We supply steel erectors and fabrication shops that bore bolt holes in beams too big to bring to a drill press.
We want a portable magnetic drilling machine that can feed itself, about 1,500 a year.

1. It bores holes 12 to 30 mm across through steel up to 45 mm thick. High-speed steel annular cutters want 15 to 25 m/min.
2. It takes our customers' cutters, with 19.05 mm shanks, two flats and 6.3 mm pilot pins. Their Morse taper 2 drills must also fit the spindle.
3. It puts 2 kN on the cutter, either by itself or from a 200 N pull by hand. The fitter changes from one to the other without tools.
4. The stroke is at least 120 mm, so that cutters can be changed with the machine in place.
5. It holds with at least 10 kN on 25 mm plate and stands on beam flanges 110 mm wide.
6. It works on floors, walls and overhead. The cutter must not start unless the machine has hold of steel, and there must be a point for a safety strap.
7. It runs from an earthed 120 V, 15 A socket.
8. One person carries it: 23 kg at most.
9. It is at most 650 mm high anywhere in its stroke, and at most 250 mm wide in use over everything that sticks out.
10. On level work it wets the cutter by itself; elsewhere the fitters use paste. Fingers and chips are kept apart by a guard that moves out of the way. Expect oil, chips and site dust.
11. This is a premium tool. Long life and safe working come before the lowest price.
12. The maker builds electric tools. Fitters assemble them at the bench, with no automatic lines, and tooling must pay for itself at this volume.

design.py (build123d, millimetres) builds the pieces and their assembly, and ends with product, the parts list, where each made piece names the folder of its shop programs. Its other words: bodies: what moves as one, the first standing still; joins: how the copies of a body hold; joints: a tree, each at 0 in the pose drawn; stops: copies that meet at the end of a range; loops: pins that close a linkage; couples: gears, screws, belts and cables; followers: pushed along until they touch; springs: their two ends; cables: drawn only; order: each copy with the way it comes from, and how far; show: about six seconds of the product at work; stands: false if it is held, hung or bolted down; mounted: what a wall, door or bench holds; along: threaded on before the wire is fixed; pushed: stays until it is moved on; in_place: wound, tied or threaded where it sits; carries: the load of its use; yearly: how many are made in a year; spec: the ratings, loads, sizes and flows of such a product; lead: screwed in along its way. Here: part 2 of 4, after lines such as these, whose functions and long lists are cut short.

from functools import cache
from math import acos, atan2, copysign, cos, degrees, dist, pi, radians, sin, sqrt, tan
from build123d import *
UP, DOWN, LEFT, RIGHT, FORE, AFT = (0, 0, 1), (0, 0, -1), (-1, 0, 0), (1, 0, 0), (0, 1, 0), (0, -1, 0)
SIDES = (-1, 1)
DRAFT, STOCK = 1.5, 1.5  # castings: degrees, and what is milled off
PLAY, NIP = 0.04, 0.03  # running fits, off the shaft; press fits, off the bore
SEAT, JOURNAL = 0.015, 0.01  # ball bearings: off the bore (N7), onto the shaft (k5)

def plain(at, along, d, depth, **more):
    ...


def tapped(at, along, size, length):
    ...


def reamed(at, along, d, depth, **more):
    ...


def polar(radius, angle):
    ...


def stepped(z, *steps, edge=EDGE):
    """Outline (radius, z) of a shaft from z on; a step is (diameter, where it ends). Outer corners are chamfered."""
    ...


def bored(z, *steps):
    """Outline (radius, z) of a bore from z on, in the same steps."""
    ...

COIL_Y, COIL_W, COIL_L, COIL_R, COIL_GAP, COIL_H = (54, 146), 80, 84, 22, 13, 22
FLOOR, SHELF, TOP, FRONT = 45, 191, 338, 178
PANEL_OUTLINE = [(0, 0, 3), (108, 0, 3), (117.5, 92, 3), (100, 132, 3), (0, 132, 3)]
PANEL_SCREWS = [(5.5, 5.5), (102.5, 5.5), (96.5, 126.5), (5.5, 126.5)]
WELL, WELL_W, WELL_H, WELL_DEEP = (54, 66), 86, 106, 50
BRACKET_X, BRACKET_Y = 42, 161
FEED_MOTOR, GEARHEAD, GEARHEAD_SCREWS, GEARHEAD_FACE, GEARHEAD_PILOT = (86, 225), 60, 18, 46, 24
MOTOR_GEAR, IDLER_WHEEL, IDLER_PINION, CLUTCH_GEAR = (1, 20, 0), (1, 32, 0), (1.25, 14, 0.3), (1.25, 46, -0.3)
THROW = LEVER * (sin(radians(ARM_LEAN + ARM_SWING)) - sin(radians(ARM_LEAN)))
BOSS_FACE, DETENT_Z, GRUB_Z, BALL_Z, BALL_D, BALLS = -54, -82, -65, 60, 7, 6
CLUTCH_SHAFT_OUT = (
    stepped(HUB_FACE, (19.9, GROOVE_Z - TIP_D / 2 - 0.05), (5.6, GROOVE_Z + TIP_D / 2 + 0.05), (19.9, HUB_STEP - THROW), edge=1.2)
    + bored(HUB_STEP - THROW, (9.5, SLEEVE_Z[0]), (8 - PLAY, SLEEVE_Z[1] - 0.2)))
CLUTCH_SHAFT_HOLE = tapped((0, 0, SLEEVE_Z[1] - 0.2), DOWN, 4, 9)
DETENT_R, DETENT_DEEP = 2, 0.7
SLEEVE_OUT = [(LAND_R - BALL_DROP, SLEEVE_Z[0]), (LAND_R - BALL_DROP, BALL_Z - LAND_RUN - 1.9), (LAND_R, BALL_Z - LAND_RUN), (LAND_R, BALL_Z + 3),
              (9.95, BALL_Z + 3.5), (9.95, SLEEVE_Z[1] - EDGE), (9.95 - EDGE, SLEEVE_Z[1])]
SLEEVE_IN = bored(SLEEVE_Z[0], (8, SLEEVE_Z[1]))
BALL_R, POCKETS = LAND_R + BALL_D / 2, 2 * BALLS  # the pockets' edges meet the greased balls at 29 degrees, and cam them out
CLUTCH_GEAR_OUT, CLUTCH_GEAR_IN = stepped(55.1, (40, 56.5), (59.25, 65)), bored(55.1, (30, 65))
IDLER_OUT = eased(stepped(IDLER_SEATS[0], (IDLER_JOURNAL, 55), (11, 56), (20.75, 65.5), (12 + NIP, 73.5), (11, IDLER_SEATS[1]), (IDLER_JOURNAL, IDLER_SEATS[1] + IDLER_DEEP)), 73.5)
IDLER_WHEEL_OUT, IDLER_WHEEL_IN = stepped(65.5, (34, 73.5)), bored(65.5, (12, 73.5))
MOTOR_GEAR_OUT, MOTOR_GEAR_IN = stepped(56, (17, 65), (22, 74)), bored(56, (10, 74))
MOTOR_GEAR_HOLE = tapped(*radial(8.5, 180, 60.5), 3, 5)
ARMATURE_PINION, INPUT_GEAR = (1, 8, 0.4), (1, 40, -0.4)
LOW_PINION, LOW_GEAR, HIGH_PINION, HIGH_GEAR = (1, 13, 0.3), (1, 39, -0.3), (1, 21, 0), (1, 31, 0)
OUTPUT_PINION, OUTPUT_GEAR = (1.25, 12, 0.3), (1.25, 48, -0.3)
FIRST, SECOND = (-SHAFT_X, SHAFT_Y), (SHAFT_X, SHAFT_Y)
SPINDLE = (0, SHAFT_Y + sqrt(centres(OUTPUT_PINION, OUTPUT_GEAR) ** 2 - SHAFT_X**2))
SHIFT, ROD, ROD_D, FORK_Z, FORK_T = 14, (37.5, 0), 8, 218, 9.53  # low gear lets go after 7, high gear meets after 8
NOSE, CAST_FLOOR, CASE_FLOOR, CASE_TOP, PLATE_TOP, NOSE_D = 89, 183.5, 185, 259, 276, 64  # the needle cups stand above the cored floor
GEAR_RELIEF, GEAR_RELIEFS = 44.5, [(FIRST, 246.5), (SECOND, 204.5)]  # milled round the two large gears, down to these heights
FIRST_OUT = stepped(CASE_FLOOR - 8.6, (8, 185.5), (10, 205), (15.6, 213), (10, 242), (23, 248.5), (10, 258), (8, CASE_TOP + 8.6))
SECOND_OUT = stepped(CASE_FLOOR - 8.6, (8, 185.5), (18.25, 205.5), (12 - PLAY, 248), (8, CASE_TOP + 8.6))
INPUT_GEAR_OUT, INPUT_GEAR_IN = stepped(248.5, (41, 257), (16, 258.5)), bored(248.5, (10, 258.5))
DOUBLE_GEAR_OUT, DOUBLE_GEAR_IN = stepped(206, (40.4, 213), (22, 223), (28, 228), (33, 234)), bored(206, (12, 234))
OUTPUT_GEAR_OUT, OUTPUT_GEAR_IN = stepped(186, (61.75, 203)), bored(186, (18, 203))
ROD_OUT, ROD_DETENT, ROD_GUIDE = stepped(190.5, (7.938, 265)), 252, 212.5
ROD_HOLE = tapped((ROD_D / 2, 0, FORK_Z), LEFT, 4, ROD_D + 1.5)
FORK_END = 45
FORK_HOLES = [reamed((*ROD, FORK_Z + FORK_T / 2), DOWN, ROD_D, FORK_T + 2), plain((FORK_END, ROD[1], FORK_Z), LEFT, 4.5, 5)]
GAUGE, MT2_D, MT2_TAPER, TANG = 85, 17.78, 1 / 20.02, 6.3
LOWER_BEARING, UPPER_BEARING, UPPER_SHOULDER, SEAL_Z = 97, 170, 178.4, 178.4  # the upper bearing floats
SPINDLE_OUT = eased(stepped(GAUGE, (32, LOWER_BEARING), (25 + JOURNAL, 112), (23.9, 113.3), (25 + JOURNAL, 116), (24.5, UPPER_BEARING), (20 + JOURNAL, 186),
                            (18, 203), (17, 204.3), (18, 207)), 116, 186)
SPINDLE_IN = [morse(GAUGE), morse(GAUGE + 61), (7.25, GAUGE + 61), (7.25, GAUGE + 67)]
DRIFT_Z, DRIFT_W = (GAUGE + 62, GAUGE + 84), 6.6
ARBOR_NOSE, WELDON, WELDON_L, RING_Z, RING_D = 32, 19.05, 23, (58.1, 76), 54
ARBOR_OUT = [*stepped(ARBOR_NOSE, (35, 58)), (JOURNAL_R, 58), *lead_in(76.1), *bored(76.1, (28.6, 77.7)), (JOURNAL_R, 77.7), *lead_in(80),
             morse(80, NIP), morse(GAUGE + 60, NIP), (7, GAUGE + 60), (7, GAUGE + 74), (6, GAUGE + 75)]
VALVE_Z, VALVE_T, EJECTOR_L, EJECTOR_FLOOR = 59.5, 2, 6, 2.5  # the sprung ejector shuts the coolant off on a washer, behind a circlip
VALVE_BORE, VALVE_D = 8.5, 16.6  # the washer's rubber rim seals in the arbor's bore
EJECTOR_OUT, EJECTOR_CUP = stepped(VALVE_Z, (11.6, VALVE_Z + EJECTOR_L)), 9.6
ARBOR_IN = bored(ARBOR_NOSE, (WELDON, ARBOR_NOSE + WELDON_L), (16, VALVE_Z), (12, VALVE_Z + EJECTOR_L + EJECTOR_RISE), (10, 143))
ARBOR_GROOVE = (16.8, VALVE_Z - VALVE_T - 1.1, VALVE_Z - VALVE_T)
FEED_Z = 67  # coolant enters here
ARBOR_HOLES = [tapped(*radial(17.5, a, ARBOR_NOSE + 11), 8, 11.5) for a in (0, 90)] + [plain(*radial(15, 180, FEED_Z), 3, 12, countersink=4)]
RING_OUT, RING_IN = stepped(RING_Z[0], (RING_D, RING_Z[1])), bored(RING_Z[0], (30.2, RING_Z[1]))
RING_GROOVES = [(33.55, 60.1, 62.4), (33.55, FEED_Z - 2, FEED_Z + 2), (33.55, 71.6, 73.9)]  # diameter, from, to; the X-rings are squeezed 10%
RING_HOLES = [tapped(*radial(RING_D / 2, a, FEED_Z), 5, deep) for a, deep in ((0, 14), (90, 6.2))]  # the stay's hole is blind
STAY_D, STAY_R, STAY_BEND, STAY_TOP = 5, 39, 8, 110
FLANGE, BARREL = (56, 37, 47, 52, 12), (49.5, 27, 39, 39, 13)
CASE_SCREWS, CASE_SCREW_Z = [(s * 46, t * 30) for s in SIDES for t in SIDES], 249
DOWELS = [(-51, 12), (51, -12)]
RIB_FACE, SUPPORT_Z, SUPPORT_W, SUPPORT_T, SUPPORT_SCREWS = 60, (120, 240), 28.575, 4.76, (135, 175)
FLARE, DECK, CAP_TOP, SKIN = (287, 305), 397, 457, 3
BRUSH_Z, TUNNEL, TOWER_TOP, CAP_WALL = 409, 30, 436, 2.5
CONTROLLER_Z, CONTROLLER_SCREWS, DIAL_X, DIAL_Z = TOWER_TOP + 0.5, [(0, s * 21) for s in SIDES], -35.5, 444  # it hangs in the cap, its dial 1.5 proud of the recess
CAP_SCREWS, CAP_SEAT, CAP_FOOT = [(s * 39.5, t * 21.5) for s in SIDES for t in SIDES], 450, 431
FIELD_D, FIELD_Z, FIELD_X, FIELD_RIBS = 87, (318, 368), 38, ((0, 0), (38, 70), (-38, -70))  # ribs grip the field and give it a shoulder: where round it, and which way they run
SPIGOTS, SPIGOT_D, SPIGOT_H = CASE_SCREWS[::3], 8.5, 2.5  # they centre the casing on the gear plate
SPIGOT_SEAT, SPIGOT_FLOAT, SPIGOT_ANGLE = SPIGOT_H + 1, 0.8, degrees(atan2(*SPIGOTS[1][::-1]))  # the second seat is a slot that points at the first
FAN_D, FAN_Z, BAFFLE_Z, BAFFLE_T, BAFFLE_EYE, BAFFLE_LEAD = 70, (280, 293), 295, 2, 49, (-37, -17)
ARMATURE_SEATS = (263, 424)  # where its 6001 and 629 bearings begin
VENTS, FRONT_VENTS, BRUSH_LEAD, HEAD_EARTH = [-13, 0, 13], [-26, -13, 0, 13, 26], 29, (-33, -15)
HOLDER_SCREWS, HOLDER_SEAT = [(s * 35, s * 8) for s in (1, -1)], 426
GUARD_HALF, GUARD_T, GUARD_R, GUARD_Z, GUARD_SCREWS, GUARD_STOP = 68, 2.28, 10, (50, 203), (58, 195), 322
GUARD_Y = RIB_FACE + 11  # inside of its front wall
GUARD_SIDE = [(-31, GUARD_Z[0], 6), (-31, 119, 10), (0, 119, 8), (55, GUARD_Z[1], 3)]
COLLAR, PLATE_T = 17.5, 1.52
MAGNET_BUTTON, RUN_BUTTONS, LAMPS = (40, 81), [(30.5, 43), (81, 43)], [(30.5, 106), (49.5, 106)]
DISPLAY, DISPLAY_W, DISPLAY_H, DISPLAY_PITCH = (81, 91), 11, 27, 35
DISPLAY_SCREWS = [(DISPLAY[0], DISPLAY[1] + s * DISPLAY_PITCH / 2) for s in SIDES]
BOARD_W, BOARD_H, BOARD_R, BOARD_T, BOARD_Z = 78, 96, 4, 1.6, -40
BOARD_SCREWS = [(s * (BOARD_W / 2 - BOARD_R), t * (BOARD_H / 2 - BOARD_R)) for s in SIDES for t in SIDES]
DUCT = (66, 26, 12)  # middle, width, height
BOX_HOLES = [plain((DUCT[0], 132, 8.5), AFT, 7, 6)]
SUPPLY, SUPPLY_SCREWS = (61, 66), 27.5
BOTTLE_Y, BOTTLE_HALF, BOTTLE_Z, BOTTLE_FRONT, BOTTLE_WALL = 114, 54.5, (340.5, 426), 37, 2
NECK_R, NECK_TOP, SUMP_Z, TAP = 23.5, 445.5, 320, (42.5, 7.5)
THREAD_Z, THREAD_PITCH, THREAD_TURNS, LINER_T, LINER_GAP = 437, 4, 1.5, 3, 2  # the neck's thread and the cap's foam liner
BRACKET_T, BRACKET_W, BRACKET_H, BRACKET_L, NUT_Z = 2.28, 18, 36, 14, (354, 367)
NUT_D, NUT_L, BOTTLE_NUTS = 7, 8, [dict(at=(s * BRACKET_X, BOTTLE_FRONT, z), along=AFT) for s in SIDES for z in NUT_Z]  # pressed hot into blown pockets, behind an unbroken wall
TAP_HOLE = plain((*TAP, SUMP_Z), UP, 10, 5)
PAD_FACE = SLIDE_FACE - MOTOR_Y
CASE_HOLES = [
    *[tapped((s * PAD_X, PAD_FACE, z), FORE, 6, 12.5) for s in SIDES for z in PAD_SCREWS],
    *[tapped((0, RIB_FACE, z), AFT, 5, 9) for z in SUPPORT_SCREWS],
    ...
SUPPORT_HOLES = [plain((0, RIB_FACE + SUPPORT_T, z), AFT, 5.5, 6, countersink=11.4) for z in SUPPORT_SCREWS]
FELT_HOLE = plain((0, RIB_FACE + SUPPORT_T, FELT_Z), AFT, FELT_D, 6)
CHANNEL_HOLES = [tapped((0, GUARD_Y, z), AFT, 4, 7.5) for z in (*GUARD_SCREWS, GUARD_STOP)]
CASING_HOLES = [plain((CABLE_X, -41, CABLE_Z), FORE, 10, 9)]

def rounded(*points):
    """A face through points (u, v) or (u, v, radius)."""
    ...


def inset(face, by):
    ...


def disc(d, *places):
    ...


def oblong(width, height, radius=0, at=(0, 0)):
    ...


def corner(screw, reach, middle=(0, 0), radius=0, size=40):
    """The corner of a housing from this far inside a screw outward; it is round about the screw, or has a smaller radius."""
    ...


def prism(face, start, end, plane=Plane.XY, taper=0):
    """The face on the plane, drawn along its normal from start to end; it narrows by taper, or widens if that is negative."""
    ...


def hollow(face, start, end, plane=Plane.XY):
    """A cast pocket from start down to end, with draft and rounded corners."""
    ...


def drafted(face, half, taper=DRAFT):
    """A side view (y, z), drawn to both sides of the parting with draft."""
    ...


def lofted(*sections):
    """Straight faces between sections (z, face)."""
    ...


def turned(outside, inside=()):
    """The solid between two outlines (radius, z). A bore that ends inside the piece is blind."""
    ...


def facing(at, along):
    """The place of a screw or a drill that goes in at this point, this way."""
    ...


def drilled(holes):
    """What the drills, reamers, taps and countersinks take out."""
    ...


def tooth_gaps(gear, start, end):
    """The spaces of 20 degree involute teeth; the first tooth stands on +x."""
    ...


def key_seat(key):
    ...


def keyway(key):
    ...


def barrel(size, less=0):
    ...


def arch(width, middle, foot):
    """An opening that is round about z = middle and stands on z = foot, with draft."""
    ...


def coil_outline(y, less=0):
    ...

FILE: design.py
def detent_grooves(radius, places):
    with BuildPart() as grooves:
        with Locations(*[(0, 0, z) for z in places]):
            Torus(radius + DETENT_R - DETENT_DEEP, DETENT_R)
    return grooves.part


def make_clutch_shaft():
    with BuildPart() as shaft:
        add(turned(CLUTCH_SHAFT_OUT))
        add(detent_grooves(CLUTCH_SHAFT_OUT[1][0], (DETENT_Z, DETENT_Z - THROW)), mode=Mode.SUBTRACT)
        add(drilled([CLUTCH_SHAFT_HOLE]), mode=Mode.SUBTRACT)
    return shaft.part

def make_clutch_sleeve():
    with BuildPart() as sleeve:
        add(turned(SLEEVE_OUT, SLEEVE_IN))
    return sleeve.part


POCKET_D, POCKET_CENTRES = BALL_D + 0.2, [polar(BALL_R, 360 * k / POCKETS) for k in range(POCKETS)]


def make_clutch_gear():
    with BuildPart() as gear:
        add(turned(CLUTCH_GEAR_OUT, CLUTCH_GEAR_IN))
        add(tooth_gaps(CLUTCH_GEAR, 56.5, 65), mode=Mode.SUBTRACT)
        add(prism(disc(POCKET_D, *POCKET_CENTRES), 50, 70), mode=Mode.SUBTRACT)
    return gear.part


def make_idler_pinion():
    with BuildPart() as pinion:
        add(turned(IDLER_OUT))
        add(tooth_gaps(IDLER_PINION, 56, 65.5), mode=Mode.SUBTRACT)
    return pinion.part


def make_idler_wheel():
    with BuildPart() as wheel:
        add(turned(IDLER_WHEEL_OUT, IDLER_WHEEL_IN))
        add(tooth_gaps(IDLER_WHEEL, 65.5, 73.5), mode=Mode.SUBTRACT)
    return wheel.part


def make_motor_gear():
    with BuildPart() as gear:
        add(turned(MOTOR_GEAR_OUT, MOTOR_GEAR_IN))
        add([*tooth_gaps(MOTOR_GEAR, 65, 74), keyway("Motor")], mode=Mode.SUBTRACT)
        add(drilled([MOTOR_GEAR_HOLE]), mode=Mode.SUBTRACT)
    return gear.part


@cache
def case_outside():
    """The gear case as the die forms it, parted along its middle plane, with stock on the faces that are milled."""
    back, front, top = PAD_FACE - 2.2, RIB_FACE + 1.7, CASE_TOP + 2 * STOCK
    between = lambda low, high: drafted(oblong(200, high - low, at=(0, (low + high) / 2)), 60)
    with BuildPart() as case:
        add(lofted((170, barrel((33, 24, 31, 50, 12))), (205, barrel(FLANGE)), (top + 1, barrel(FLANGE))) & between(170.5, top))
        add(prism(disc(NOSE_D, SPINDLE), NOSE - 4, 176) & between(NOSE - 2.4, 180))
        add(drafted(rounded((back, 124), (PAD_FACE + 18, 124, 3), (PAD_FACE + 18, 167, 3), (-18, 167), (-18, 206), (back, 206)), 27))  # pad for the slide
        add(drafted(rounded((PAD_FACE + 5, 128), (SPINDLE[1], 128), (SPINDLE[1], 180), (PAD_FACE + 5, 180)), 4))  # web to the nose
        add(drafted(rounded((SPINDLE[1], 100), (front, 100, 3), (front, 190, 3), (SPINDLE[1], 190)), 7))  # rib for the guard
        for x, y in CASE_SCREWS:
            add(hollow(corner((y, CASE_SCREW_Z - 8.7), 7.8, (0, top), 3, 100), copysign(57, x), x - copysign(7.2, x), Plane.YZ), mode=Mode.SUBTRACT)
    return case.part


def case_room():
    # The inside of the gear case, open at the top and through the nose
    with BuildPart() as room:
        add(lofted((CAST_FLOOR, barrel((35, 24, 32, 47.5, 12))), (205.5, barrel((51, 34, 42.5, 47.5, 8))), (CASE_TOP + 15, barrel((51, 34, 42.5, 47.5, 8)))))
        add(prism(oblong(60, 30, at=(0, PAD_FACE + 1)), 180, 204.5), mode=Mode.SUBTRACT)
        add([prism(corner(p, 11.4, radius=5), 150, CASE_TOP + 20) for p in CASE_SCREWS], mode=Mode.SUBTRACT)
        add(prism(oblong(30, 16, 7.5, (ROD[0] + 7.5, ROD[1])), 180, ROD_GUIDE), mode=Mode.SUBTRACT)  # guides the selector rod
        add(prism(oblong(10, 36, 3, (51, ROD[1])), ROD_DETENT - 6, CASE_TOP + 20), mode=Mode.SUBTRACT)  # takes its detent and a dowel
        add(prism(oblong(10, 14, 3, (-51, DOWELS[0][1])), ROD_DETENT - 6, CASE_TOP + 20), mode=Mode.SUBTRACT)
        add(Pos(*SPINDLE) * turned(bored(NOSE - 15, (49, LOWER_BEARING + 13.5), (45, UPPER_BEARING - 3), (39, SEAL_Z - 1.5), (32, CASE_FLOOR + 1))))
    return room.part


NOSE_BORE = bored(NOSE, (52 - SEAT, LOWER_BEARING - 2.15), (55, LOWER_BEARING), (52 - SEAT, LOWER_BEARING + 15), (42 + SEAT, UPPER_SHOULDER), (35, CASE_FLOOR + 1))
SPOT_FACES = [plain((*p, CASE_SCREW_Z - 2), UP, 13.5, 2, angle=180) for p in CASE_SCREWS]
CASE_SEATS = [*[reamed((*p, CASE_FLOOR), DOWN, 12 - NIP, 10.5, angle=180) for p in (FIRST, SECOND)], reamed((*ROD, ROD_GUIDE), DOWN, ROD_D, 23), *[reamed((*p, CASE_TOP), DOWN, 4 - NIP, 8) for p in DOWELS]]
SELECTOR_BOSS, DRIFT_WINDOW, WINDOW_Z = 8, (10, 24), sum(DRIFT_Z) / 2 - 0.5

def make_gear_case():
    with BuildPart() as case:
        add(case_outside())
        add(prism(oblong(200, RIB_FACE - PAD_FACE, at=(0, (RIB_FACE + PAD_FACE) / 2)), NOSE, CASE_TOP), mode=Mode.INTERSECT)
        add([case_room(), Pos(*SPINDLE) * turned(NOSE_BORE)], mode=Mode.SUBTRACT)
        add([prism(disc(GEAR_RELIEF, at), low, CASE_TOP) for at, low in GEAR_RELIEFS], mode=Mode.SUBTRACT)
        with BuildSketch(Plane.YZ.offset(FORK_END)):
            with Locations((ROD[1], FORK_Z + SHIFT / 2)):
                SlotCenterToCenter(SHIFT, SELECTOR_BOSS + 0.2, rotation=90)
        extrude(amount=15, mode=Mode.SUBTRACT)
        with BuildSketch(Plane.YZ):  # for the drift
            with Locations((SPINDLE[1], WINDOW_Z)):
                SlotOverall(DRIFT_WINDOW[1], DRIFT_WINDOW[0], rotation=90)
        extrude(amount=NOSE_D / 2 + 1, both=True, mode=Mode.SUBTRACT)
        add(drilled(CASE_HOLES + CASE_SEATS + SPOT_FACES), mode=Mode.SUBTRACT)
    return case.part


PLATE_FLOOR, PLATE_BOSS = CASE_TOP + 5, CASE_TOP + 12
PLATE_SEATS = [reamed((*p, PLATE_TOP), DOWN, d, 19) for d, places in ((12 - NIP, (FIRST, SECOND)), (ROD_D, [ROD]), (4.02, DOWELS)) for p in places]
PLATE_SEATS += [reamed((*SPIGOTS[0], PLATE_TOP), DOWN, SPIGOT_D, SPIGOT_SEAT, angle=180)]
PLATE_HOLES = [plain((*p, PLATE_TOP), DOWN, 5.3, 19) for p in CASE_SCREWS] + [tapped((*HEAD_EARTH, PLATE_FLOOR), DOWN, 4, 7)]


def vent(at, width):
    low, high, half = PLATE_FLOOR + 0.5, PLATE_TOP + 2, width / 2
    return rounded((at - half + 0.3, low), (at + half - 0.3, low), (at + half + 0.3, high), (at - half - 0.3, high))


def plate_blank(stock=0):
    with BuildSketch() as room:
        add(barrel(FLANGE, 6))  # the rim carries casing and baffle
        add([corner(p, 6.5) for p in CASE_SCREWS], mode=Mode.SUBTRACT)
    with BuildPart() as plate:
        add(lofted((CASE_TOP - stock, barrel(FLANGE)), (PLATE_TOP + stock, barrel(FLANGE, 0.45))))
        add(hollow(room.sketch, PLATE_TOP + stock, PLATE_FLOOR), mode=Mode.SUBTRACT)
        for d, at in ((38, (0, 0)), (20, FIRST), (20, SECOND), (15, ROD)):
            add(prism(disc(d, at), PLATE_FLOOR - 1, PLATE_BOSS, taper=3))
        add(prism(disc(17), PLATE_BOSS, CASE_TOP - 3, taper=3), mode=Mode.SUBTRACT)
        add([prism(vent(at, 5), s * 47, s * 60, Plane.YZ) for at in VENTS for s in SIDES], mode=Mode.SUBTRACT)
        add([prism(vent(at, 8.5), -38, -60, Plane.XZ) for at in FRONT_VENTS], mode=Mode.SUBTRACT)
    return plate.part


def make_gear_plate():
    with BuildPart() as plate:
        add(plate_blank())
        add(turned(bored(CASE_TOP, (20, ARMATURE_SEATS[0]), (28 - SEAT, PLATE_TOP))), mode=Mode.SUBTRACT)
        add(drilled(PLATE_SEATS + PLATE_HOLES), mode=Mode.SUBTRACT)
        with BuildSketch(Plane.XY.offset(PLATE_TOP)):
            with Locations(SPIGOTS[1]):
                SlotCenterToCenter(SPIGOT_FLOAT, SPIGOT_D, rotation=SPIGOT_ANGLE)
        extrude(amount=-SPIGOT_SEAT, mode=Mode.SUBTRACT)
    return plate.part


def make_first_shaft():
    with BuildPart() as shaft:
        add(turned(FIRST_OUT))
        add(tooth_gaps(LOW_PINION, 205, 213) + tooth_gaps(HIGH_PINION, 242, 248.5), mode=Mode.SUBTRACT)
        add(key_seat("First"), mode=Mode.SUBTRACT)
    return shaft.part


def make_second_shaft():
    with BuildPart() as shaft:
        add(turned(SECOND_OUT))
        add(tooth_gaps(OUTPUT_PINION, 185.5, 205.5), mode=Mode.SUBTRACT)
        add(key_seat("Second"), mode=Mode.SUBTRACT)
    return shaft.part


def make_input_gear():
    with BuildPart() as gear:
        add(turned(INPUT_GEAR_OUT, INPUT_GEAR_IN))
        add([*tooth_gaps(INPUT_GEAR, 248.5, 257), keyway("First")], mode=Mode.SUBTRACT)
    return gear.part


def make_double_gear():
    with BuildPart() as gear:
        add(turned(DOUBLE_GEAR_OUT, DOUBLE_GEAR_IN))
        add([*tooth_gaps(LOW_GEAR, 206, 213), *tooth_gaps(HIGH_GEAR, 228, 234), keyway("Second")], mode=Mode.SUBTRACT)
    return gear.part


def make_output_gear():
    with BuildPart() as gear:
        add(turned(OUTPUT_GEAR_OUT, OUTPUT_GEAR_IN))
        add([*tooth_gaps(OUTPUT_GEAR, 186, 203), keyway("Spindle")], mode=Mode.SUBTRACT)
    return gear.part


def make_spindle():
    with BuildPart() as spindle:
        add(turned(SPINDLE_OUT, SPINDLE_IN))
        with BuildSketch(Plane.YZ):
            with Locations((0, sum(DRIFT_Z) / 2)):
                SlotOverall(DRIFT_Z[1] - DRIFT_Z[0], DRIFT_W, rotation=90)
        extrude(amount=15, both=True, mode=Mode.SUBTRACT)
        add(key_seat("Spindle"), mode=Mode.SUBTRACT)
    return spindle.part


TANG_Z = GAUGE + 62


def make_arbor():
    with BuildPart() as arbor:
        add(turned(ARBOR_OUT, ARBOR_IN))
        add(prism(disc(ARBOR_GROOVE[0]), *ARBOR_GROOVE[1:]), mode=Mode.SUBTRACT)
        for s in SIDES:
            add(prism(oblong(20, 6, at=(0, s * (TANG / 2 + 3))), TANG_Z, TANG_Z + 20), mode=Mode.SUBTRACT)
        add(drilled(ARBOR_HOLES), mode=Mode.SUBTRACT)
    return arbor.part


def make_ejector():
    with BuildPart() as ejector:
        add(turned(EJECTOR_OUT))
        add(prism(disc(EJECTOR_CUP), VALVE_Z + EJECTOR_FLOOR, VALVE_Z + EJECTOR_L), mode=Mode.SUBTRACT)
    return ejector.part


def make_coolant_ring():
    with BuildPart() as ring:
        add(turned(RING_OUT, RING_IN))
        add([prism(disc(d), start, end) for d, start, end in RING_GROOVES], mode=Mode.SUBTRACT)
        add(drilled(RING_HOLES), mode=Mode.SUBTRACT)
    return ring.part


STAY_START = RING_D / 2 - 5


def make_ring_stay():
    with BuildPart() as stay:
        with BuildLine(Plane.YZ):
            FilletPolyline((STAY_START, FEED_Z), (STAY_R, FEED_Z), (STAY_R, STAY_TOP), radius=STAY_BEND)
        with BuildSketch(Plane.XZ.offset(-STAY_START)):
            add(disc(STAY_D, (0, FEED_Z)))
        sweep()
    return stay.part


def make_selector_rod():
    with BuildPart() as rod:
        add(turned(ROD_OUT))
        add(detent_grooves(ROD_D / 2, (ROD_DETENT, ROD_DETENT - SHIFT)), mode=Mode.SUBTRACT)
        add(drilled([ROD_HOLE]), mode=Mode.SUBTRACT)
    return rod.part


def fork_outline():
    with BuildSketch() as outline:
        add(rounded((SECOND[0], SECOND[1] - 17, 2), (29, SECOND[1] - 17, 8), (32, -7, 3), (FORK_END, -7, 2), (FORK_END, 7, 2), (26, 7, 6), (SECOND[0], SECOND[1] + 17, 2)))
        add(disc(22.6, SECOND), mode=Mode.SUBTRACT)
    return outline.sketch


def make_fork():
    with BuildPart() as fork:
        add(prism(fork_outline(), FORK_Z - FORK_T / 2, FORK_Z + FORK_T / 2))
        add(drilled(FORK_HOLES), mode=Mode.SUBTRACT)
    return fork.part


SELECTOR_X, SELECTOR_SEAL, SELECTOR_SEAL_R = FLANGE[0] + 1, (15, 45, 1.5), 4.5  # a felt under the selector, squeezed to 1, closes its slot
SELECTOR_IN = SELECTOR_X - FORK_END  # length of its boss


def make_selector_seal():
    with BuildPart() as seal:
        with BuildSketch():
            RectangleRounded(*SELECTOR_SEAL[:2], SELECTOR_SEAL_R)
            Circle(SELECTOR_BOSS / 2, mode=Mode.SUBTRACT)
        extrude(amount=SELECTOR_SEAL[2])
    return seal.part


def make_selector():
    # z points out of the gear case
    with BuildPart() as selector:
        add(prism(oblong(16, 46, 5), 0, 3, taper=2))
        with Locations((0, -13, 3), (0, 13, 3)):
            add(prism(oblong(11, 2.4, 1), 0, 2.5, taper=3))  # thumb ribs
        add(prism(disc(SELECTOR_BOSS), 0, -SELECTOR_IN, taper=0.6))
        add(prism(disc(4.55), -SELECTOR_IN, 3, taper=0.6), mode=Mode.SUBTRACT)
    return selector.part


@cache
def casing_body(less=0):
    """The outside of the motor casing up to its deck, or the room inside."""
    return lofted((PLATE_TOP, barrel(FLANGE, less + 0.45)), (FLARE[0] - less / 3, barrel(FLANGE, less + 0.6)),
                  (FLARE[1] - less / 3, barrel(BARREL, less)), (DECK - less, barrel(BARREL, less + 0.9)))


CASING_SIDE = BARREL[0] - 0.9
DECK_VENTS = [(s * 22, t * 25) for s in SIDES for t in SIDES]


def casing_room():
    with BuildPart() as room:
        add(casing_body(SKIN))
        add(turned([(20.3, DECK - 4), (20, ARMATURE_SEATS[1] - 3), (14.06, ARMATURE_SEATS[1] - 3), (13.94, ARMATURE_SEATS[1] + 9)]))  # commutator, and the sleeve of the 629 bearing
    return room.part


def brush_way(side):
    return prism(arch(TUNNEL - 2 * SKIN, BRUSH_Z, DECK), side * (CASING_SIDE + 0.5), side * 15, Plane.YZ, 0.5)


def field_seat():
    low, high, r = *FIELD_Z, (FIELD_D - NIP) / 2
    with BuildPart() as ribs:
        rib = prism(oblong(12, 1.8, at=(3, 0)), low, DECK - 1, taper=-0.5)
        add([Rot(0, 0, half) * Pos(*polar(r, at)) * Rot(0, 0, run) * rib for half in (0, 180) for at, run in FIELD_RIBS])
        add(casing_body(1), mode=Mode.INTERSECT)
        add(turned([(r + 1.2, low - 1), (r, low + 4), (r, high)]), mode=Mode.SUBTRACT)
    return ribs.part


def make_motor_casing(holes=CASING_HOLES):
    with BuildPart() as casing:
        add(casing_body())
        add(turned([(23.3, DECK - 1), (23, ARMATURE_SEATS[1]), (17, ARMATURE_SEATS[1]), (16.8, TOWER_TOP)]))
        add([prism(arch(TUNNEL, BRUSH_Z, DECK - 2), s * 15, s * CASING_SIDE, Plane.YZ, 0.5) for s in SIDES])
        add([prism(disc(9.8, p), DECK - 1, CAP_SEAT - CAP_WALL, taper=0.7) for p in CAP_SCREWS])
        add([prism(disc(7, p), BRUSH_Z + 6, HOLDER_SEAT, taper=0.7) for p in HOLDER_SCREWS])
        add(casing_room(), mode=Mode.SUBTRACT)
        add([prism(disc(8.5, (s * FIELD_X, 0)), DECK - 1, FIELD_Z[1], taper=0.7) for s in SIDES])
        add([prism(disc(9.6, p), FLARE[1], PLATE_TOP, taper=0.5) & casing_body(1) for p in CASE_SCREWS])
        add([prism(oblong(10, 2.6, at=(x + copysign(6, x), y)), FLARE[1], PLATE_TOP, taper=0.5) & casing_body(1) for x, y in CASE_SCREWS])  # ties to the wall
        add([field_seat(), prism(disc(SPIGOT_D - PLAY, *SPIGOTS), PLATE_TOP, PLATE_TOP - SPIGOT_H)])
        add([brush_way(s) for s in SIDES], mode=Mode.SUBTRACT)
        add([prism(disc(3.5, p), HOLDER_SEAT, BRUSH_Z + 6, taper=0.5) for p in HOLDER_SCREWS], mode=Mode.SUBTRACT)
        add([prism(disc(6, (s * BRUSH_LEAD, 0)), DECK - SKIN, DECK + 1, taper=2) for s in SIDES], mode=Mode.SUBTRACT)
        add([prism(oblong(16, 9, 3, p), DECK + 1, DECK - 4, taper=2) for p in DECK_VENTS], mode=Mode.SUBTRACT)
        add([prism(disc(3.6, p), CAP_SEAT, CAP_FOOT, taper=0.5) for p in CAP_SCREWS], mode=Mode.SUBTRACT)
        add([prism(disc(5.4, p), DECK - SKIN, CAP_FOOT, taper=0.7) for p in CAP_SCREWS], mode=Mode.SUBTRACT)
        add([prism(oblong(15, 13, 3, (0, s * 24)), ARMATURE_SEATS[1] + 1, DECK - 4, taper=1) for s in SIDES], mode=Mode.SUBTRACT)  # lead air over the commutator
        add([prism(disc(3.7, (s * FIELD_X, 0)), FIELD_Z[1], DECK - SKIN, taper=0.5) for s in SIDES], mode=Mode.SUBTRACT)
        add([prism(disc(4.15, p), PLATE_TOP - SPIGOT_H, FLARE[0] + 9, taper=0.5) for p in CASE_SCREWS], mode=Mode.SUBTRACT)
        add([prism(oblong(26, 74, 2, (0, 349)), s * 51, s * (CASING_SIDE - 0.4), Plane.YZ, 5) for s in SIDES], mode=Mode.SUBTRACT)  # label fields
        add(drilled(holes), mode=Mode.SUBTRACT)
    return casing.part


def baffle_body(less=0):
    """The outside of the air baffle, which nests in the casing's flare, or the fan's room under it."""
    return casing_body(SKIN + 0.1 + less) & prism(oblong(200, 200), PLATE_TOP, BAFFLE_Z + BAFFLE_T - less)


def make_air_baffle():
    # It parts the fan's eye from its rim
    with BuildPart() as baffle:
        add(baffle_body())
        add(baffle_body(BAFFLE_T), mode=Mode.SUBTRACT)
        add([prism(corner(p, 5.6), BAFFLE_Z + BAFFLE_T, PLATE_TOP, taper=1) for p in CASE_SCREWS], mode=Mode.SUBTRACT)
        add([prism(disc(d, at), BAFFLE_Z + BAFFLE_T, BAFFLE_Z, taper=2) for d, at in ((BAFFLE_EYE, (0, 0)), (4, BAFFLE_LEAD))], mode=Mode.SUBTRACT)
    return baffle.part


def cap_body(less=0):
    return lofted((DECK, barrel(BARREL, less + 0.9)), (CAP_TOP - less, barrel(BARREL, less + 1.6)))


def cap_room():
    with BuildPart() as room:
        add(cap_body(CAP_WALL))
        add([prism(corner(p, 4.5 + CAP_WALL), CAP_TOP, CAP_SEAT - CAP_WALL, taper=1) for p in CAP_SCREWS], mode=Mode.SUBTRACT)
    return room.part


def cap_notch(side):
    return prism(arch(TUNNEL + 1.6, BRUSH_Z, DECK - 3), side * 51, side * 43, Plane.YZ, 1)


def make_motor_cap():
    with BuildPart() as cap:
        add(cap_body())
        add(cap_room(), mode=Mode.SUBTRACT)
        add([prism(disc(6.6, p), CAP_TOP - 1, CONTROLLER_Z + 2, taper=0.7) for p in CONTROLLER_SCREWS])
        add([prism(disc(2.4, p), CONTROLLER_Z + 2, CAP_TOP - CAP_WALL, taper=0.5) for p in CONTROLLER_SCREWS], mode=Mode.SUBTRACT)
        add([prism(corner(p, 4.5), CAP_TOP, CAP_SEAT, taper=1) for p in CAP_SCREWS], mode=Mode.SUBTRACT)
        add([prism(disc(4.6, p), CAP_SEAT, CAP_SEAT - CAP_WALL, taper=1) for p in CAP_SCREWS], mode=Mode.SUBTRACT)
        add([cap_notch(s) for s in SIDES], mode=Mode.SUBTRACT)
        add(prism(oblong(25, 14, 2, (0, DIAL_Z)), -50, -47, Plane.YZ, 5), mode=Mode.SUBTRACT)
        add(prism(oblong(19, 9, 1.5, (0, DIAL_Z)), -50, -44, Plane.YZ, 2), mode=Mode.SUBTRACT)  # window for the speed dial
        add([prism(oblong(2.8, 36, 1, (6 * k, 425)), -40, -30, Plane.XZ, 1) for k in range(-4, 5)], mode=Mode.SUBTRACT)  # air inlet
    return cap.part


def make_guard():
    with BuildPart() as guard:
        with BuildSketch(Plane.XY.offset(GUARD_Z[0])):
            for less, mode in ((0, Mode.ADD), (GUARD_T, Mode.SUBTRACT)):
                x, y, r = GUARD_HALF - less, GUARD_Y + GUARD_T - less, GUARD_R + GUARD_T - less
                add(rounded((-x, -40), (x, -40), (x, y, r), (-x, y, r)), mode=mode)
        extrude(amount=GUARD_Z[1] - GUARD_Z[0])
        add(prism(rounded(*GUARD_SIDE, (90, GUARD_Z[1]), (90, GUARD_Z[0])), -80, 80, Plane.YZ), mode=Mode.INTERSECT)
        add(prism(disc(4.5, *[(0, z) for z in GUARD_SCREWS]), -GUARD_Y, -80, Plane.XZ), mode=Mode.SUBTRACT)
    return guard.part


CHANNEL_HALF = [
    (4.5, GUARD_Y), (4.5, GUARD_Y - 3.5), (14.6, GUARD_Y - 3.5), (14.6, GUARD_Y), (17, GUARD_Y), (17, RIB_FACE - 2.5), (10, RIB_FACE - 2.5), (10, RIB_FACE - 0.2), (14.6, RIB_FACE - 0.2), (14.6, RIB_FACE + 5)]
CHANNEL_SECTION = CHANNEL_HALF + [(-x, y) for x, y in CHANNEL_HALF[::-1]]
CHANNEL_Z = (GUARD_Z[0], GUARD_STOP + 6)


def make_guard_channel():
    with BuildPart() as channel:
        add(prism(rounded(*CHANNEL_SECTION), *CHANNEL_Z))
        add(drilled(CHANNEL_HOLES), mode=Mode.SUBTRACT)
    return channel.part


def make_guard_support():
    with BuildPart() as support:
        add(prism(oblong(SUPPORT_W, SUPPORT_T, at=(0, RIB_FACE + SUPPORT_T / 2)), *SUPPORT_Z))
        add(drilled([*SUPPORT_HOLES, FELT_HOLE]), mode=Mode.SUBTRACT)
    return support.part


BOX_WALL = 2.4

BOARD_POSTS = [(WELL[0] + u, WELL[1] + v) for u, v in BOARD_SCREWS]


def box_room():
    with BuildPart() as room:
        add(prism(inset(rounded(*PANEL_OUTLINE), BOX_WALL), COLLAR, BOX_WALL, taper=0.7))
        add(prism(oblong(WELL_W - 2 * BOX_WALL, WELL_H - 2 * BOX_WALL, 9 - BOX_WALL, WELL), BOX_WALL, BOX_WALL - WELL_DEEP, taper=0.7))
    return room.part


def box_slots():
    # Slots for air and wires
    return [prism(oblong(9, 12, at=(WELL[0] + s * (WELL_W / 2 + 0.5), WELL[1] + 20 * k)), -WELL_DEEP, -14, taper=0.7) for s in SIDES for k in (-1, 0, 1)]


def make_control_box(holes=BOX_HOLES):
    with BuildPart() as box:
        add(prism(rounded(*PANEL_OUTLINE), COLLAR, 0, taper=0.7))
        add(prism(oblong(WELL_W, WELL_H, 9, WELL), 0, -WELL_DEEP, taper=0.7))
        add(prism(oblong(DUCT[1], DUCT[2] + 4, 3, (DUCT[0], 130 + DUCT[2] / 2)), COLLAR, 0, taper=0.7))  # takes the feed motor's lead
        add(box_room(), mode=Mode.SUBTRACT)
        add(prism(oblong(DUCT[1] - 2 * BOX_WALL, DUCT[2] + 2, at=(DUCT[0], 133 + DUCT[2] / 2)), 0, COLLAR - BOX_WALL, taper=0.7), mode=Mode.SUBTRACT)
        add([prism(disc(8.4, p), 1, COLLAR, taper=0.7) for p in PANEL_SCREWS])
        add([prism(disc(4.7, p), 0, COLLAR, taper=0.5) for p in PANEL_SCREWS], mode=Mode.SUBTRACT)
        add([prism(disc(6.4, p), 1 - WELL_DEEP, BOARD_Z, taper=1) for p in BOARD_POSTS])
        add([prism(disc(2.4, p), BOARD_Z, 1.6 - WELL_DEEP, taper=0.5) for p in BOARD_POSTS], mode=Mode.SUBTRACT)
        add(box_slots() + drilled(holes), mode=Mode.SUBTRACT)
    return box.part


def make_panel_plate():
    with BuildPart() as plate:
        with BuildSketch():
            add(rounded(*PANEL_OUTLINE))
            for d, places in ((4.5, PANEL_SCREWS), (30.2, [MAGNET_BUTTON]), (22.2, RUN_BUTTONS), (8.2, LAMPS), (3.4, DISPLAY_SCREWS)):
                add(disc(d, *places), mode=Mode.SUBTRACT)
            add(oblong(DISPLAY_W, DISPLAY_H, at=DISPLAY), mode=Mode.SUBTRACT)
        extrude(amount=PLATE_T)
    return plate.part


SUPPLY_HOLES = [(SUPPLY[0], SUPPLY[1] + s * SUPPLY_SCREWS) for s in SIDES]


def make_side_plate():
    with BuildPart() as plate:
        with BuildSketch():
            add(rounded(*PANEL_OUTLINE))
            add([disc(4.5, *PANEL_SCREWS), disc(3.4, *SUPPLY_HOLES)], mode=Mode.SUBTRACT)
        extrude(amount=PLATE_T)
    return plate.part


def make_control_board():
    with BuildPart() as board:
        with BuildSketch():
            RectangleRounded(BOARD_W, BOARD_H, BOARD_R)
            add(disc(3.2, *BOARD_SCREWS), mode=Mode.SUBTRACT)
        extrude(amount=BOARD_T)
    return board.part


def creases(solid, hollow=False):
    """The solid's sharp outside edges, or its sharp inside corners."""
    found = []
    for edge in solid.edges():
        at = edge.position_at(0.5)
        a, *b = [face.normal_at(at) for face in solid.faces() if edge in face.edges()]
        if b and a.dot(b[0]) < 0.8 and solid.is_inside(at + (a - b[0]) * 0.2) == hollow:
            found.append(edge)
    return found


def two_ways(face, back, front):
    """A front view (x, z), drawn to both sides of the bottle's parting with draft."""
    with BuildPart() as solid:
        add([prism(face, 0, depth, Plane.XZ, 1) for depth in (back, -front)])
    return solid.part


def nut_pocket(less=0):
    return turned([(NUT_D / 2 - 0.2 + less, -NUT_L - less, 0.5 + less), (NUT_D / 2 + less, 0)])


def bottle_sump(less):
    with BuildPart() as sump:
        add(two_ways(oblong(32 - 2 * less, 40, at=(BOTTLE_HALF - 16.3, SUMP_Z + 20 + less)), 4 - less, 19 - less))
        fillet(creases(sump.part), 4.5 - less)
    return sump.part


def bead(radius, depth, width, z, start):
    """A right-hand thread that stands out by depth from a wall of this radius; it begins at this angle and height."""
    root, flank = -copysign(0.3, depth), 0.75  # run along the axis for each 1 of depth; the crest has draft
    section = [(radius + out, z + s * (width / 2 - flank * out * copysign(1, depth))) for out, s in ((root, -1), (0.94 * depth, -1), (depth, 1), (root, 1))]
    with BuildPart() as thread:
        with BuildLine():
            Helix(THREAD_PITCH, THREAD_PITCH * THREAD_TURNS, radius, center=(0, 0, z))
        with BuildSketch(Plane.XZ):
            add(rounded(*section))
        sweep(is_frenet=True)
    return Pos(0, 0, THREAD_PITCH * start / 360) * Rot(0, 0, start) * thread.part


def bottle_body(less=0):
    """The outside of the bottle, or with less its inside."""
    low, high, half = BOTTLE_Z[0] + less, BOTTLE_Z[1] - less, BOTTLE_HALF - less
    with BuildSketch() as side:
        with BuildLine():
            ThreePointArc((less - 13, 374), (less - 8.5, 401), (less, high + 2))
            Polyline((less, high + 2), (BOTTLE_FRONT - less, high + 2), (BOTTLE_FRONT - less, 300), (less - 2, 300), (less - 13, 374))
        make_face()
        fillet(side.vertices().sort_by_distance((less - 13, 374))[0], 10 - less)
    with BuildPart() as body:
        add(two_ways(oblong(2 * half, high - low, at=(0, (low + high) / 2)), 15, BOTTLE_FRONT + 1))
        add(prism(side.sketch, -60, 60, Plane.YZ), mode=Mode.INTERSECT)
        fillet(creases(body.part), 4.5 - less)
        add(bottle_sump(less))
        with BuildSketch(Plane.XZ):
            with BuildLine():
                neck = NECK_R - less
                RadiusArc((0, 423 - neck), (neck, 423), -neck)
                Polyline((neck, 423), (neck, NECK_TOP + less), (0, NECK_TOP + less), (0, 423 - neck))
            make_face()
        revolve(axis=Axis.Z)
        for low, high, radius in ((300, 390, 1.5), (390, 430, 4)):  # blends at the sump and round the neck
            fillet([e for e in creases(body.part, True) if low < e.center().Z < high], radius + less)
        add([facing(**nut) * nut_pocket(less) for nut in BOTTLE_NUTS], mode=Mode.SUBTRACT)
        if not less:
            add(bead(NECK_R, 1.2, 2.6, THREAD_Z, 0))
    return body.part


def make_bottle():
    with BuildPart() as bottle:
        add(bottle_body())
        add(bottle_body(BOTTLE_WALL), mode=Mode.SUBTRACT)
        add(drilled([TAP_HOLE]), mode=Mode.SUBTRACT)
    return bottle.part


def make_bottle_cap():
    inner, low, ceiling, high = NECK_R + 1.45, 429, NECK_TOP + LINER_GAP, 450
    with BuildPart() as cap:
        add(turned([(27.5, low), (27.2, high - 0.8), (26.4, high)], [(inner + 0.15, low), (inner - 0.15, ceiling)]))
        add(bead(inner, -0.9, 2.4, THREAD_Z - 1.45, -90))  # it bears on the underside of the neck's thread
        with Locations(*[(*polar(27.7, 60 * group + 5.5 * k + 18), 0) for group in range(6) for k in range(5)]):
            add(prism(disc(1.8), high, low + 2, taper=0.5), mode=Mode.SUBTRACT)
        vents = [(1.5, polar(4.5, a)) for a in (0, 90, 180, 270)]  # round the stem of the valve that covers them
        add([prism(disc(d, at), ceiling, high, taper=2) for d, at in ((4.3, (0, 0)), *vents)], mode=Mode.SUBTRACT)
    return cap.part


def make_bottle_bracket():
    """Its corner stands at the origin; the foot points to +y."""
    t = BRACKET_T
    with BuildPart() as bracket:
        add(prism(rounded((0, 0, 2 * t), (BRACKET_L, 0), (BRACKET_L, t), (t, t, t), (t, BRACKET_H), (0, BRACKET_H)), -BRACKET_W / 2, BRACKET_W / 2, Plane.YZ))
        add(drilled([BRACKET_HOLE]), mode=Mode.SUBTRACT)
        add(prism(disc(4.5, *[(0, z - TOP) for z in NUT_Z]), 0, -t, Plane.XZ), mode=Mode.SUBTRACT)
    return bracket.part


BRACKET_BACK = BOTTLE_Y + BOTTLE_FRONT + 0.8  # on the nuts' flanges
BRACKET_HOLE = plain((0, BRACKET_Y - BRACKET_BACK, BRACKET_T), DOWN, 4.5, BRACKET_T + 1)


# Bought parts; machine screws, plungers, arms and the stay go in with thread lock, the hose barb with sealant
SCREWS = {
    "Rear magnet screw": "ISO4762 M8x45", "Front magnet screw": "ISO4762 M8x25", "Gib screw": "ISO4762 M5x16", "Gib set screw": "ISO4026 M6x12",
    "Rack screw": "ISO4762 M6x12", "Head screw": "ISO10642 M6x25", "Stop screw": "ISO4017 M10x25", "Hub set screw": "ISO4026 M8x12",
    "Hub cover screw": "ISO7380 M4x8", "Sleeve screw": "ISO7380 M4x8", "Gear set screw": "ISO4026 M3x4", "Gearhead screw": "ISO7380 M4x16",
    "Cover screw": "ISO7380 M4x25", "Panel screw": "ISO7380 M4x25", "Side screw": "ISO7380 M4x8", "Supply screw": "ISO7380 M3x4",
    "Display screw": "ISO7380 M3x6", "Board screw": "TAPPING 2.9x9.5", "Earth screw": "ISO7380 M4x6", "Insert screw": "ISO10642 M4x8",
    "Bracket screw": "ISO7380 M4x10", "Bottle screw": "ISO7380 M4x8", "Case screw": "TAPPING 4.8x45", "Field screw": "TAPPING 4.2x70",
    "Cap screw": "TAPPING 4.2x16", "Controller screw": "TAPPING 2.9x13", "Selector screw": "ISO7380 M4x25", "Support screw": "ISO10642 M5x12",
    "Guard screw": "ISO7380 M4x8", "Guard stop screw": "ISO7380 M4x12", "Cutter screw": "ISO4026 M8x10", "Holder screw": "ISO7380 M3x12", "Clip screw": "ISO7380 M4x8",
}
BEARINGS = {"608": (8, 22, 7), "6001": (12, 28, 8), "629": (9, 26, 8), "16004": (20, 42, 8), "6205": (25, 52, 15)}  # all sealed on both sides (2RS) and greased for life


def hexagon(across):
    with BuildSketch() as face:
        RegularPolygon(across / 2, 6, major_radius=False)
    return face.sketch


@cache
def make_screw(name):
    standard, size = SCREWS[name].split()
    d, length = map(float, size.lstrip("M").split("x"))
    head, key = {
        "ISO4762": ([(d / 2, 0), (0.75 * d + 0.5, 0), (0.75 * d + 0.5, 0.9 * d), (0.65 * d + 0.5, d)], d - 1 - (d > 6)),
        "ISO7380": ([(d / 2, 0), (0.95 * d, 0), (0.95 * d, 0.1 * d), (0.75 * d, 0.37 * d), (0.4 * d, 0.55 * d)], d / 2 + 0.5),
        "TAPPING": ([(d / 2, 0), (0.95 * d, 0), (0.95 * d, 0.48 * d), (0.62 * d, 0.83 * d)], d / 2),
        "ISO10642": ([(d / 2, -0.62 * d), (1.12 * d, 0)], d / 2 + 0.5 + 0.5 * (d > 5)),
        "ISO4026": ([(d / 2, 0)], d / 2),
        "ISO4017": ([(d / 2, 0)], 1.6 * d),
    }[standard]
    point = [(0.1 * d, -length), (d / 2, 0.8 * d - length)] if standard == "TAPPING" else [(0.4 * d, -length), (d / 2, 0.1 * d - length)]
    with BuildPart() as screw:
        add(turned(point + head))
        if standard == "ISO4017":
            add(prism(hexagon(key), 0, 0.64 * d))
        else:
            add(prism(hexagon(key), head[-1][1], head[-1][1] - 0.45 * d), mode=Mode.SUBTRACT)
    return screw.part


def screws(name, holes, above=0):
    """A screw in each hole, its head this far above the hole's mouth."""
    return [facing(hole["at"], hole["along"]) * Pos(0, 0, above) * make_screw(name) for hole in holes]


def spots(places, z, along=DOWN):
    return [dict(at=(*p, z), along=along) for p in places]


def make_ring(bore, outside, width):
    return turned(bored(0, (outside, width)), bored(0, (bore, width)))


def make_nut(across, bore, height):
    with BuildPart() as nut:
        add(prism(hexagon(across), 0, height))
        add(prism(disc(bore), 0, height), mode=Mode.SUBTRACT)
    return nut.part


def make_race(number, outer):
    bore, outside, width = BEARINGS[number]
    between = bore + 0.32 * (outside - bore)
    return make_ring(between + 0.4, outside, width) if outer else make_ring(bore, between, width)


def make_needle_bearing():
    return turned(stepped(0, (12, 10)), bored(0, (8.02, 8.8)))


def make_bush(bore, outside, flange, thickness):
    return turned(bored(thickness - 16, (outside, 0), (flange, thickness)), bored(thickness - 16, (bore, thickness)))


def make_circlip(bore, outside, thickness):
    with BuildPart() as clip:
        add(make_ring(bore, outside, thickness))
        add(prism(oblong(bore / 6, outside, at=(0, -outside / 2)), 0, thickness), mode=Mode.SUBTRACT)
    return clip.part


def make_key(key):
    return key_seat(key)


def make_ball(d):
    with BuildPart() as ball:
        Sphere(d / 2)
    return ball.part


def make_x_ring():
    return Pos(0, 0, -1) * make_ring(29.8, 33.8, 2)


def make_valve_washer():
    return turned(stepped(0, (VALVE_D, VALVE_T)), bored(0, (VALVE_BORE, VALVE_T)))


def make_anchor_bolt():
    with BuildPart() as bolt:
        add(turned([(3.3, -13), (4, -12.3), (4, 0), *bored(0, (12, 6.2), (15, 10.5))]))
        add(prism(hexagon(6), 6.5, 10.5), mode=Mode.SUBTRACT)
    return bolt.part


def make_anchor_ring():
    """It turns on the shoulder of its bolt, under the head."""
    with BuildPart() as ring:
        add(prism(disc(24), 0.05, 10))
        with Locations(Location((0, 0, 20), (90, 0, 0))):
            Torus(14, 4)
        add([prism(disc(12 + PLAY), 0, 7), prism(disc(15.4), 6.15, 15)], mode=Mode.SUBTRACT)
    return ring.part


def make_plunger():
    """Its nose stands at the origin and points to -z."""
    with BuildPart() as plunger:
        add(turned(stepped(0, (6, 14)), bored(0, (3.6, 8))))
        add(prism(oblong(6, 1), 12.8, 14), mode=Mode.SUBTRACT)
    return plunger.part


def make_coil():
    with BuildPart() as coil:
        add(prism(coil_outline(0, 0.1), 0.5, COIL_H))
        add(prism(coil_outline(0, COIL_GAP - 0.1), 0, COIL_H), mode=Mode.SUBTRACT)
    return coil.part


def make_feed_motor():
    with BuildPart() as motor:
        add([prism(oblong(GEARHEAD, GEARHEAD, 3), 0, GEARHEAD_FACE), prism(disc(GEARHEAD_PILOT - PLAY), GEARHEAD_FACE, GEARHEAD_FACE + 4)])
        add(prism(oblong(56.4, 56.4, 2), -76, 0))  # NEMA 23
        with GridLocations(56.4, 56.4, 2, 2):
            add(prism(oblong(18, 18, 4), -76, -4), mode=Mode.SUBTRACT)
        with GridLocations(47.14, 47.14, 2, 2):
            add(prism(disc(7), -6.5, -4))
        add(prism(disc(10.1), GEARHEAD_FACE - 15, GEARHEAD_FACE + 4), mode=Mode.SUBTRACT)
        with GridLocations(2 * GEARHEAD_SCREWS, 2 * GEARHEAD_SCREWS, 2, 2):
            add(prism(disc(4), GEARHEAD_FACE - 11, GEARHEAD_FACE), mode=Mode.SUBTRACT)
    return motor.part


def make_feed_shaft():
    with BuildPart() as shaft:
        add(prism(disc(9.98), GEARHEAD_FACE - 14.9, 74))
        add(key_seat("Motor"), mode=Mode.SUBTRACT)
    return shaft.part


def make_field():
    with BuildPart() as field:
        with BuildSketch(Plane.XY.offset(FIELD_Z[0])):
            Circle(FIELD_D / 2)
            add(barrel(BARREL, 4.2), mode=Mode.INTERSECT)
            add([disc(48), disc(4.6, (FIELD_X, 0), (-FIELD_X, 0))], mode=Mode.SUBTRACT)
        extrude(amount=FIELD_Z[1] - FIELD_Z[0])
        add(Pos(0, 0, FIELD_Z[0] - 14) * make_ring(50, 65, FIELD_Z[1] - FIELD_Z[0] + 28))  # coils
        add(prism(oblong(66, 24, 3), FIELD_Z[0] - 14, FIELD_Z[1] + 14), mode=Mode.SUBTRACT)  # air passes between the two poles
    return field.part


def make_armature():
    low, high = ARMATURE_SEATS
    with BuildPart() as armature:
        add(turned(stepped(246, (10.5, low - 1), (12, low + 8), (16, 303), (40, FIELD_Z[0]), (47, FIELD_Z[1]), (40, 385), (14, 399), (32, 419), (13, high), (9, high + 8))))
        add(tooth_gaps(ARMATURE_PINION, 246, 259), mode=Mode.SUBTRACT)
        add(prism(disc(FAN_D), FAN_Z[0], FAN_Z[0] + 2))
        with PolarLocations(FAN_D / 2 - 10.5, 12):
            add(prism(oblong(20, 1.5), *FAN_Z))
    return armature.part


def make_brush_holder():
    with BuildPart() as holder:
        add(prism(arch(TUNNEL - 2 * SKIN, BRUSH_Z, DECK), CASING_SIDE + 0.5, 19, Plane.YZ, 0.5))
        add(Plane.YZ * Pos(0, BRUSH_Z) * turned([(15.5, CASING_SIDE + 0.1), (15.5, 52), (13, 54)]))
        add(prism(oblong(7.1, 17.1, at=(0, BRUSH_Z)), 18, 50, Plane.YZ), mode=Mode.SUBTRACT)
        add(prism(disc(20, (0, BRUSH_Z)), 49.5, 55, Plane.YZ), mode=Mode.SUBTRACT)
        add(prism(disc(3, HOLDER_SCREWS[0]), BRUSH_Z + 3, HOLDER_SEAT), mode=Mode.SUBTRACT)
    return holder.part


def make_brush():
    with BuildPart() as brush:
        add(prism(oblong(7, 17, at=(0, BRUSH_Z)), 14, 33, Plane.YZ))
        add(prism(disc(32), DECK, TOWER_TOP), mode=Mode.SUBTRACT)
        add(prism(disc(6, (0, BRUSH_Z)), 33, 49.5, Plane.YZ))  # its spring
    return brush.part


def make_brush_cap():
    with BuildPart() as cap:
        add(prism(disc(20, (0, BRUSH_Z)), 49.5, 54.5, Plane.YZ))
        add(prism(oblong(14, 1.6, at=(0, BRUSH_Z)), 53, 55, Plane.YZ), mode=Mode.SUBTRACT)
    return cap.part


def make_controller():
    with BuildPart() as controller:
        add(prism(oblong(56, 50, 6), CONTROLLER_Z, CONTROLLER_Z + 2))
        add(prism(oblong(56, 30, 3), CONTROLLER_Z, 451))
        add(prism(disc(26, (DIAL_X, 0)), DIAL_Z - 3, DIAL_Z + 3))
        add(prism(disc(3.2, *CONTROLLER_SCREWS), CONTROLLER_Z, CONTROLLER_Z + 2), mode=Mode.SUBTRACT)
    return controller.part


def tabs(poles):
    return [(s * 4.75, 7 * pole - 3.5 * (poles - 1)) for pole in range(poles) for s in SIDES]


def make_switch(barrel_d, button_d, poles, tab):
    with BuildPart() as switch:
        add(turned([*bored(-25, (17, -16), (barrel_d, 0)), (barrel_d / 2 + 1.7, 0), (barrel_d / 2 + 1.7, 0.6), (button_d / 2 + 0.8, 2.5)]))
        add(prism(disc(button_d + 0.2), -3, 3), mode=Mode.SUBTRACT)
        add([prism(oblong(0.8, tab, at=p), -32, -25) for p in tabs(poles)])
    return switch.part


def make_button(d, top):
    return turned(stepped(-0.5, (d, top)))


def make_lamp():
    return turned([*bored(-18, (8, 0)), (5.5, 0), (5.5, 1.2), (4, 2.5), (2.5, 2.5), (1.5, 4)])


def make_display():
    with BuildPart() as display:
        add(prism(oblong(18, 42, 2), -7.6, -6))
        add(prism(oblong(DISPLAY_W - 0.8, DISPLAY_H - 1), -6, PLATE_T + 1.5))
        with GridLocations(0, 2.54, 1, 9):
            add(prism(oblong(DISPLAY_W, 0.6), PLATE_T + 1, PLATE_T + 2), mode=Mode.SUBTRACT)
        with GridLocations(0, DISPLAY_PITCH, 1, 2):
            add(Pos(0, 0, -6) * make_ring(3, 6, 6))
    return display.part


def make_power_supply():
    with BuildPart() as supply:
        add(prism(oblong(51, 78), 0, 28))
        add(prism(oblong(51, 14, at=(0, -32)), 16, 28), mode=Mode.SUBTRACT)
        add(prism(disc(3, (0, SUPPLY_SCREWS), (0, -SUPPLY_SCREWS)), 0, 3), mode=Mode.SUBTRACT)
    return supply.part


def make_cord_guard():
    coils = [p for k in range(7) for r in [11.8 - 0.45 * k] for p in ((r - 2, 25 + 9 * k), (r, 26.5 + 9 * k), (r, 31 + 9 * k), (r - 2, 32.5 + 9 * k))]
    with BuildPart() as guard:
        add(turned([*bored(-11, (20, 0), (33, 1.5), (20, 24)), *coils], bored(-11, (9.8, coils[-1][1]))))
        add([Rot(0, 0, 30) * Pos(0, 0, z) * make_nut(across, 12, height) for across, z, height in ((27, 1.5, 5), (24, 12, 12))])
    return guard.part


def make_plug():
    with BuildPart() as plug:
        add(prism(oblong(26, 27, 6), 0, 26))
        add(prism(disc(15), 26, 46, taper=5))
        add([prism(oblong(1.5, 6.35, at=(s * 6.35, 5.2)), -17.5, 0) for s in SIDES] + [prism(disc(4.75, (0, -6.7)), -20.6, 0)])
    return plug.part


def make_ring_terminal():
    with BuildPart() as terminal:
        add(make_ring(4.3, 8.5, 0.8))
        add(prism(oblong(4, 8, at=(0, 7)), 0, 0.8))
        add(prism(disc(4.5, (0, 2.25)), -8, -18, Plane.XZ))
    return terminal.part


def make_grommet(hole, wall):
    return turned(bored(-wall - 1.5, (hole + 4, -wall), (hole, 0), (hole + 4, 1.5)), bored(-wall - 1.5, (hole - 3.5, 1.5)))
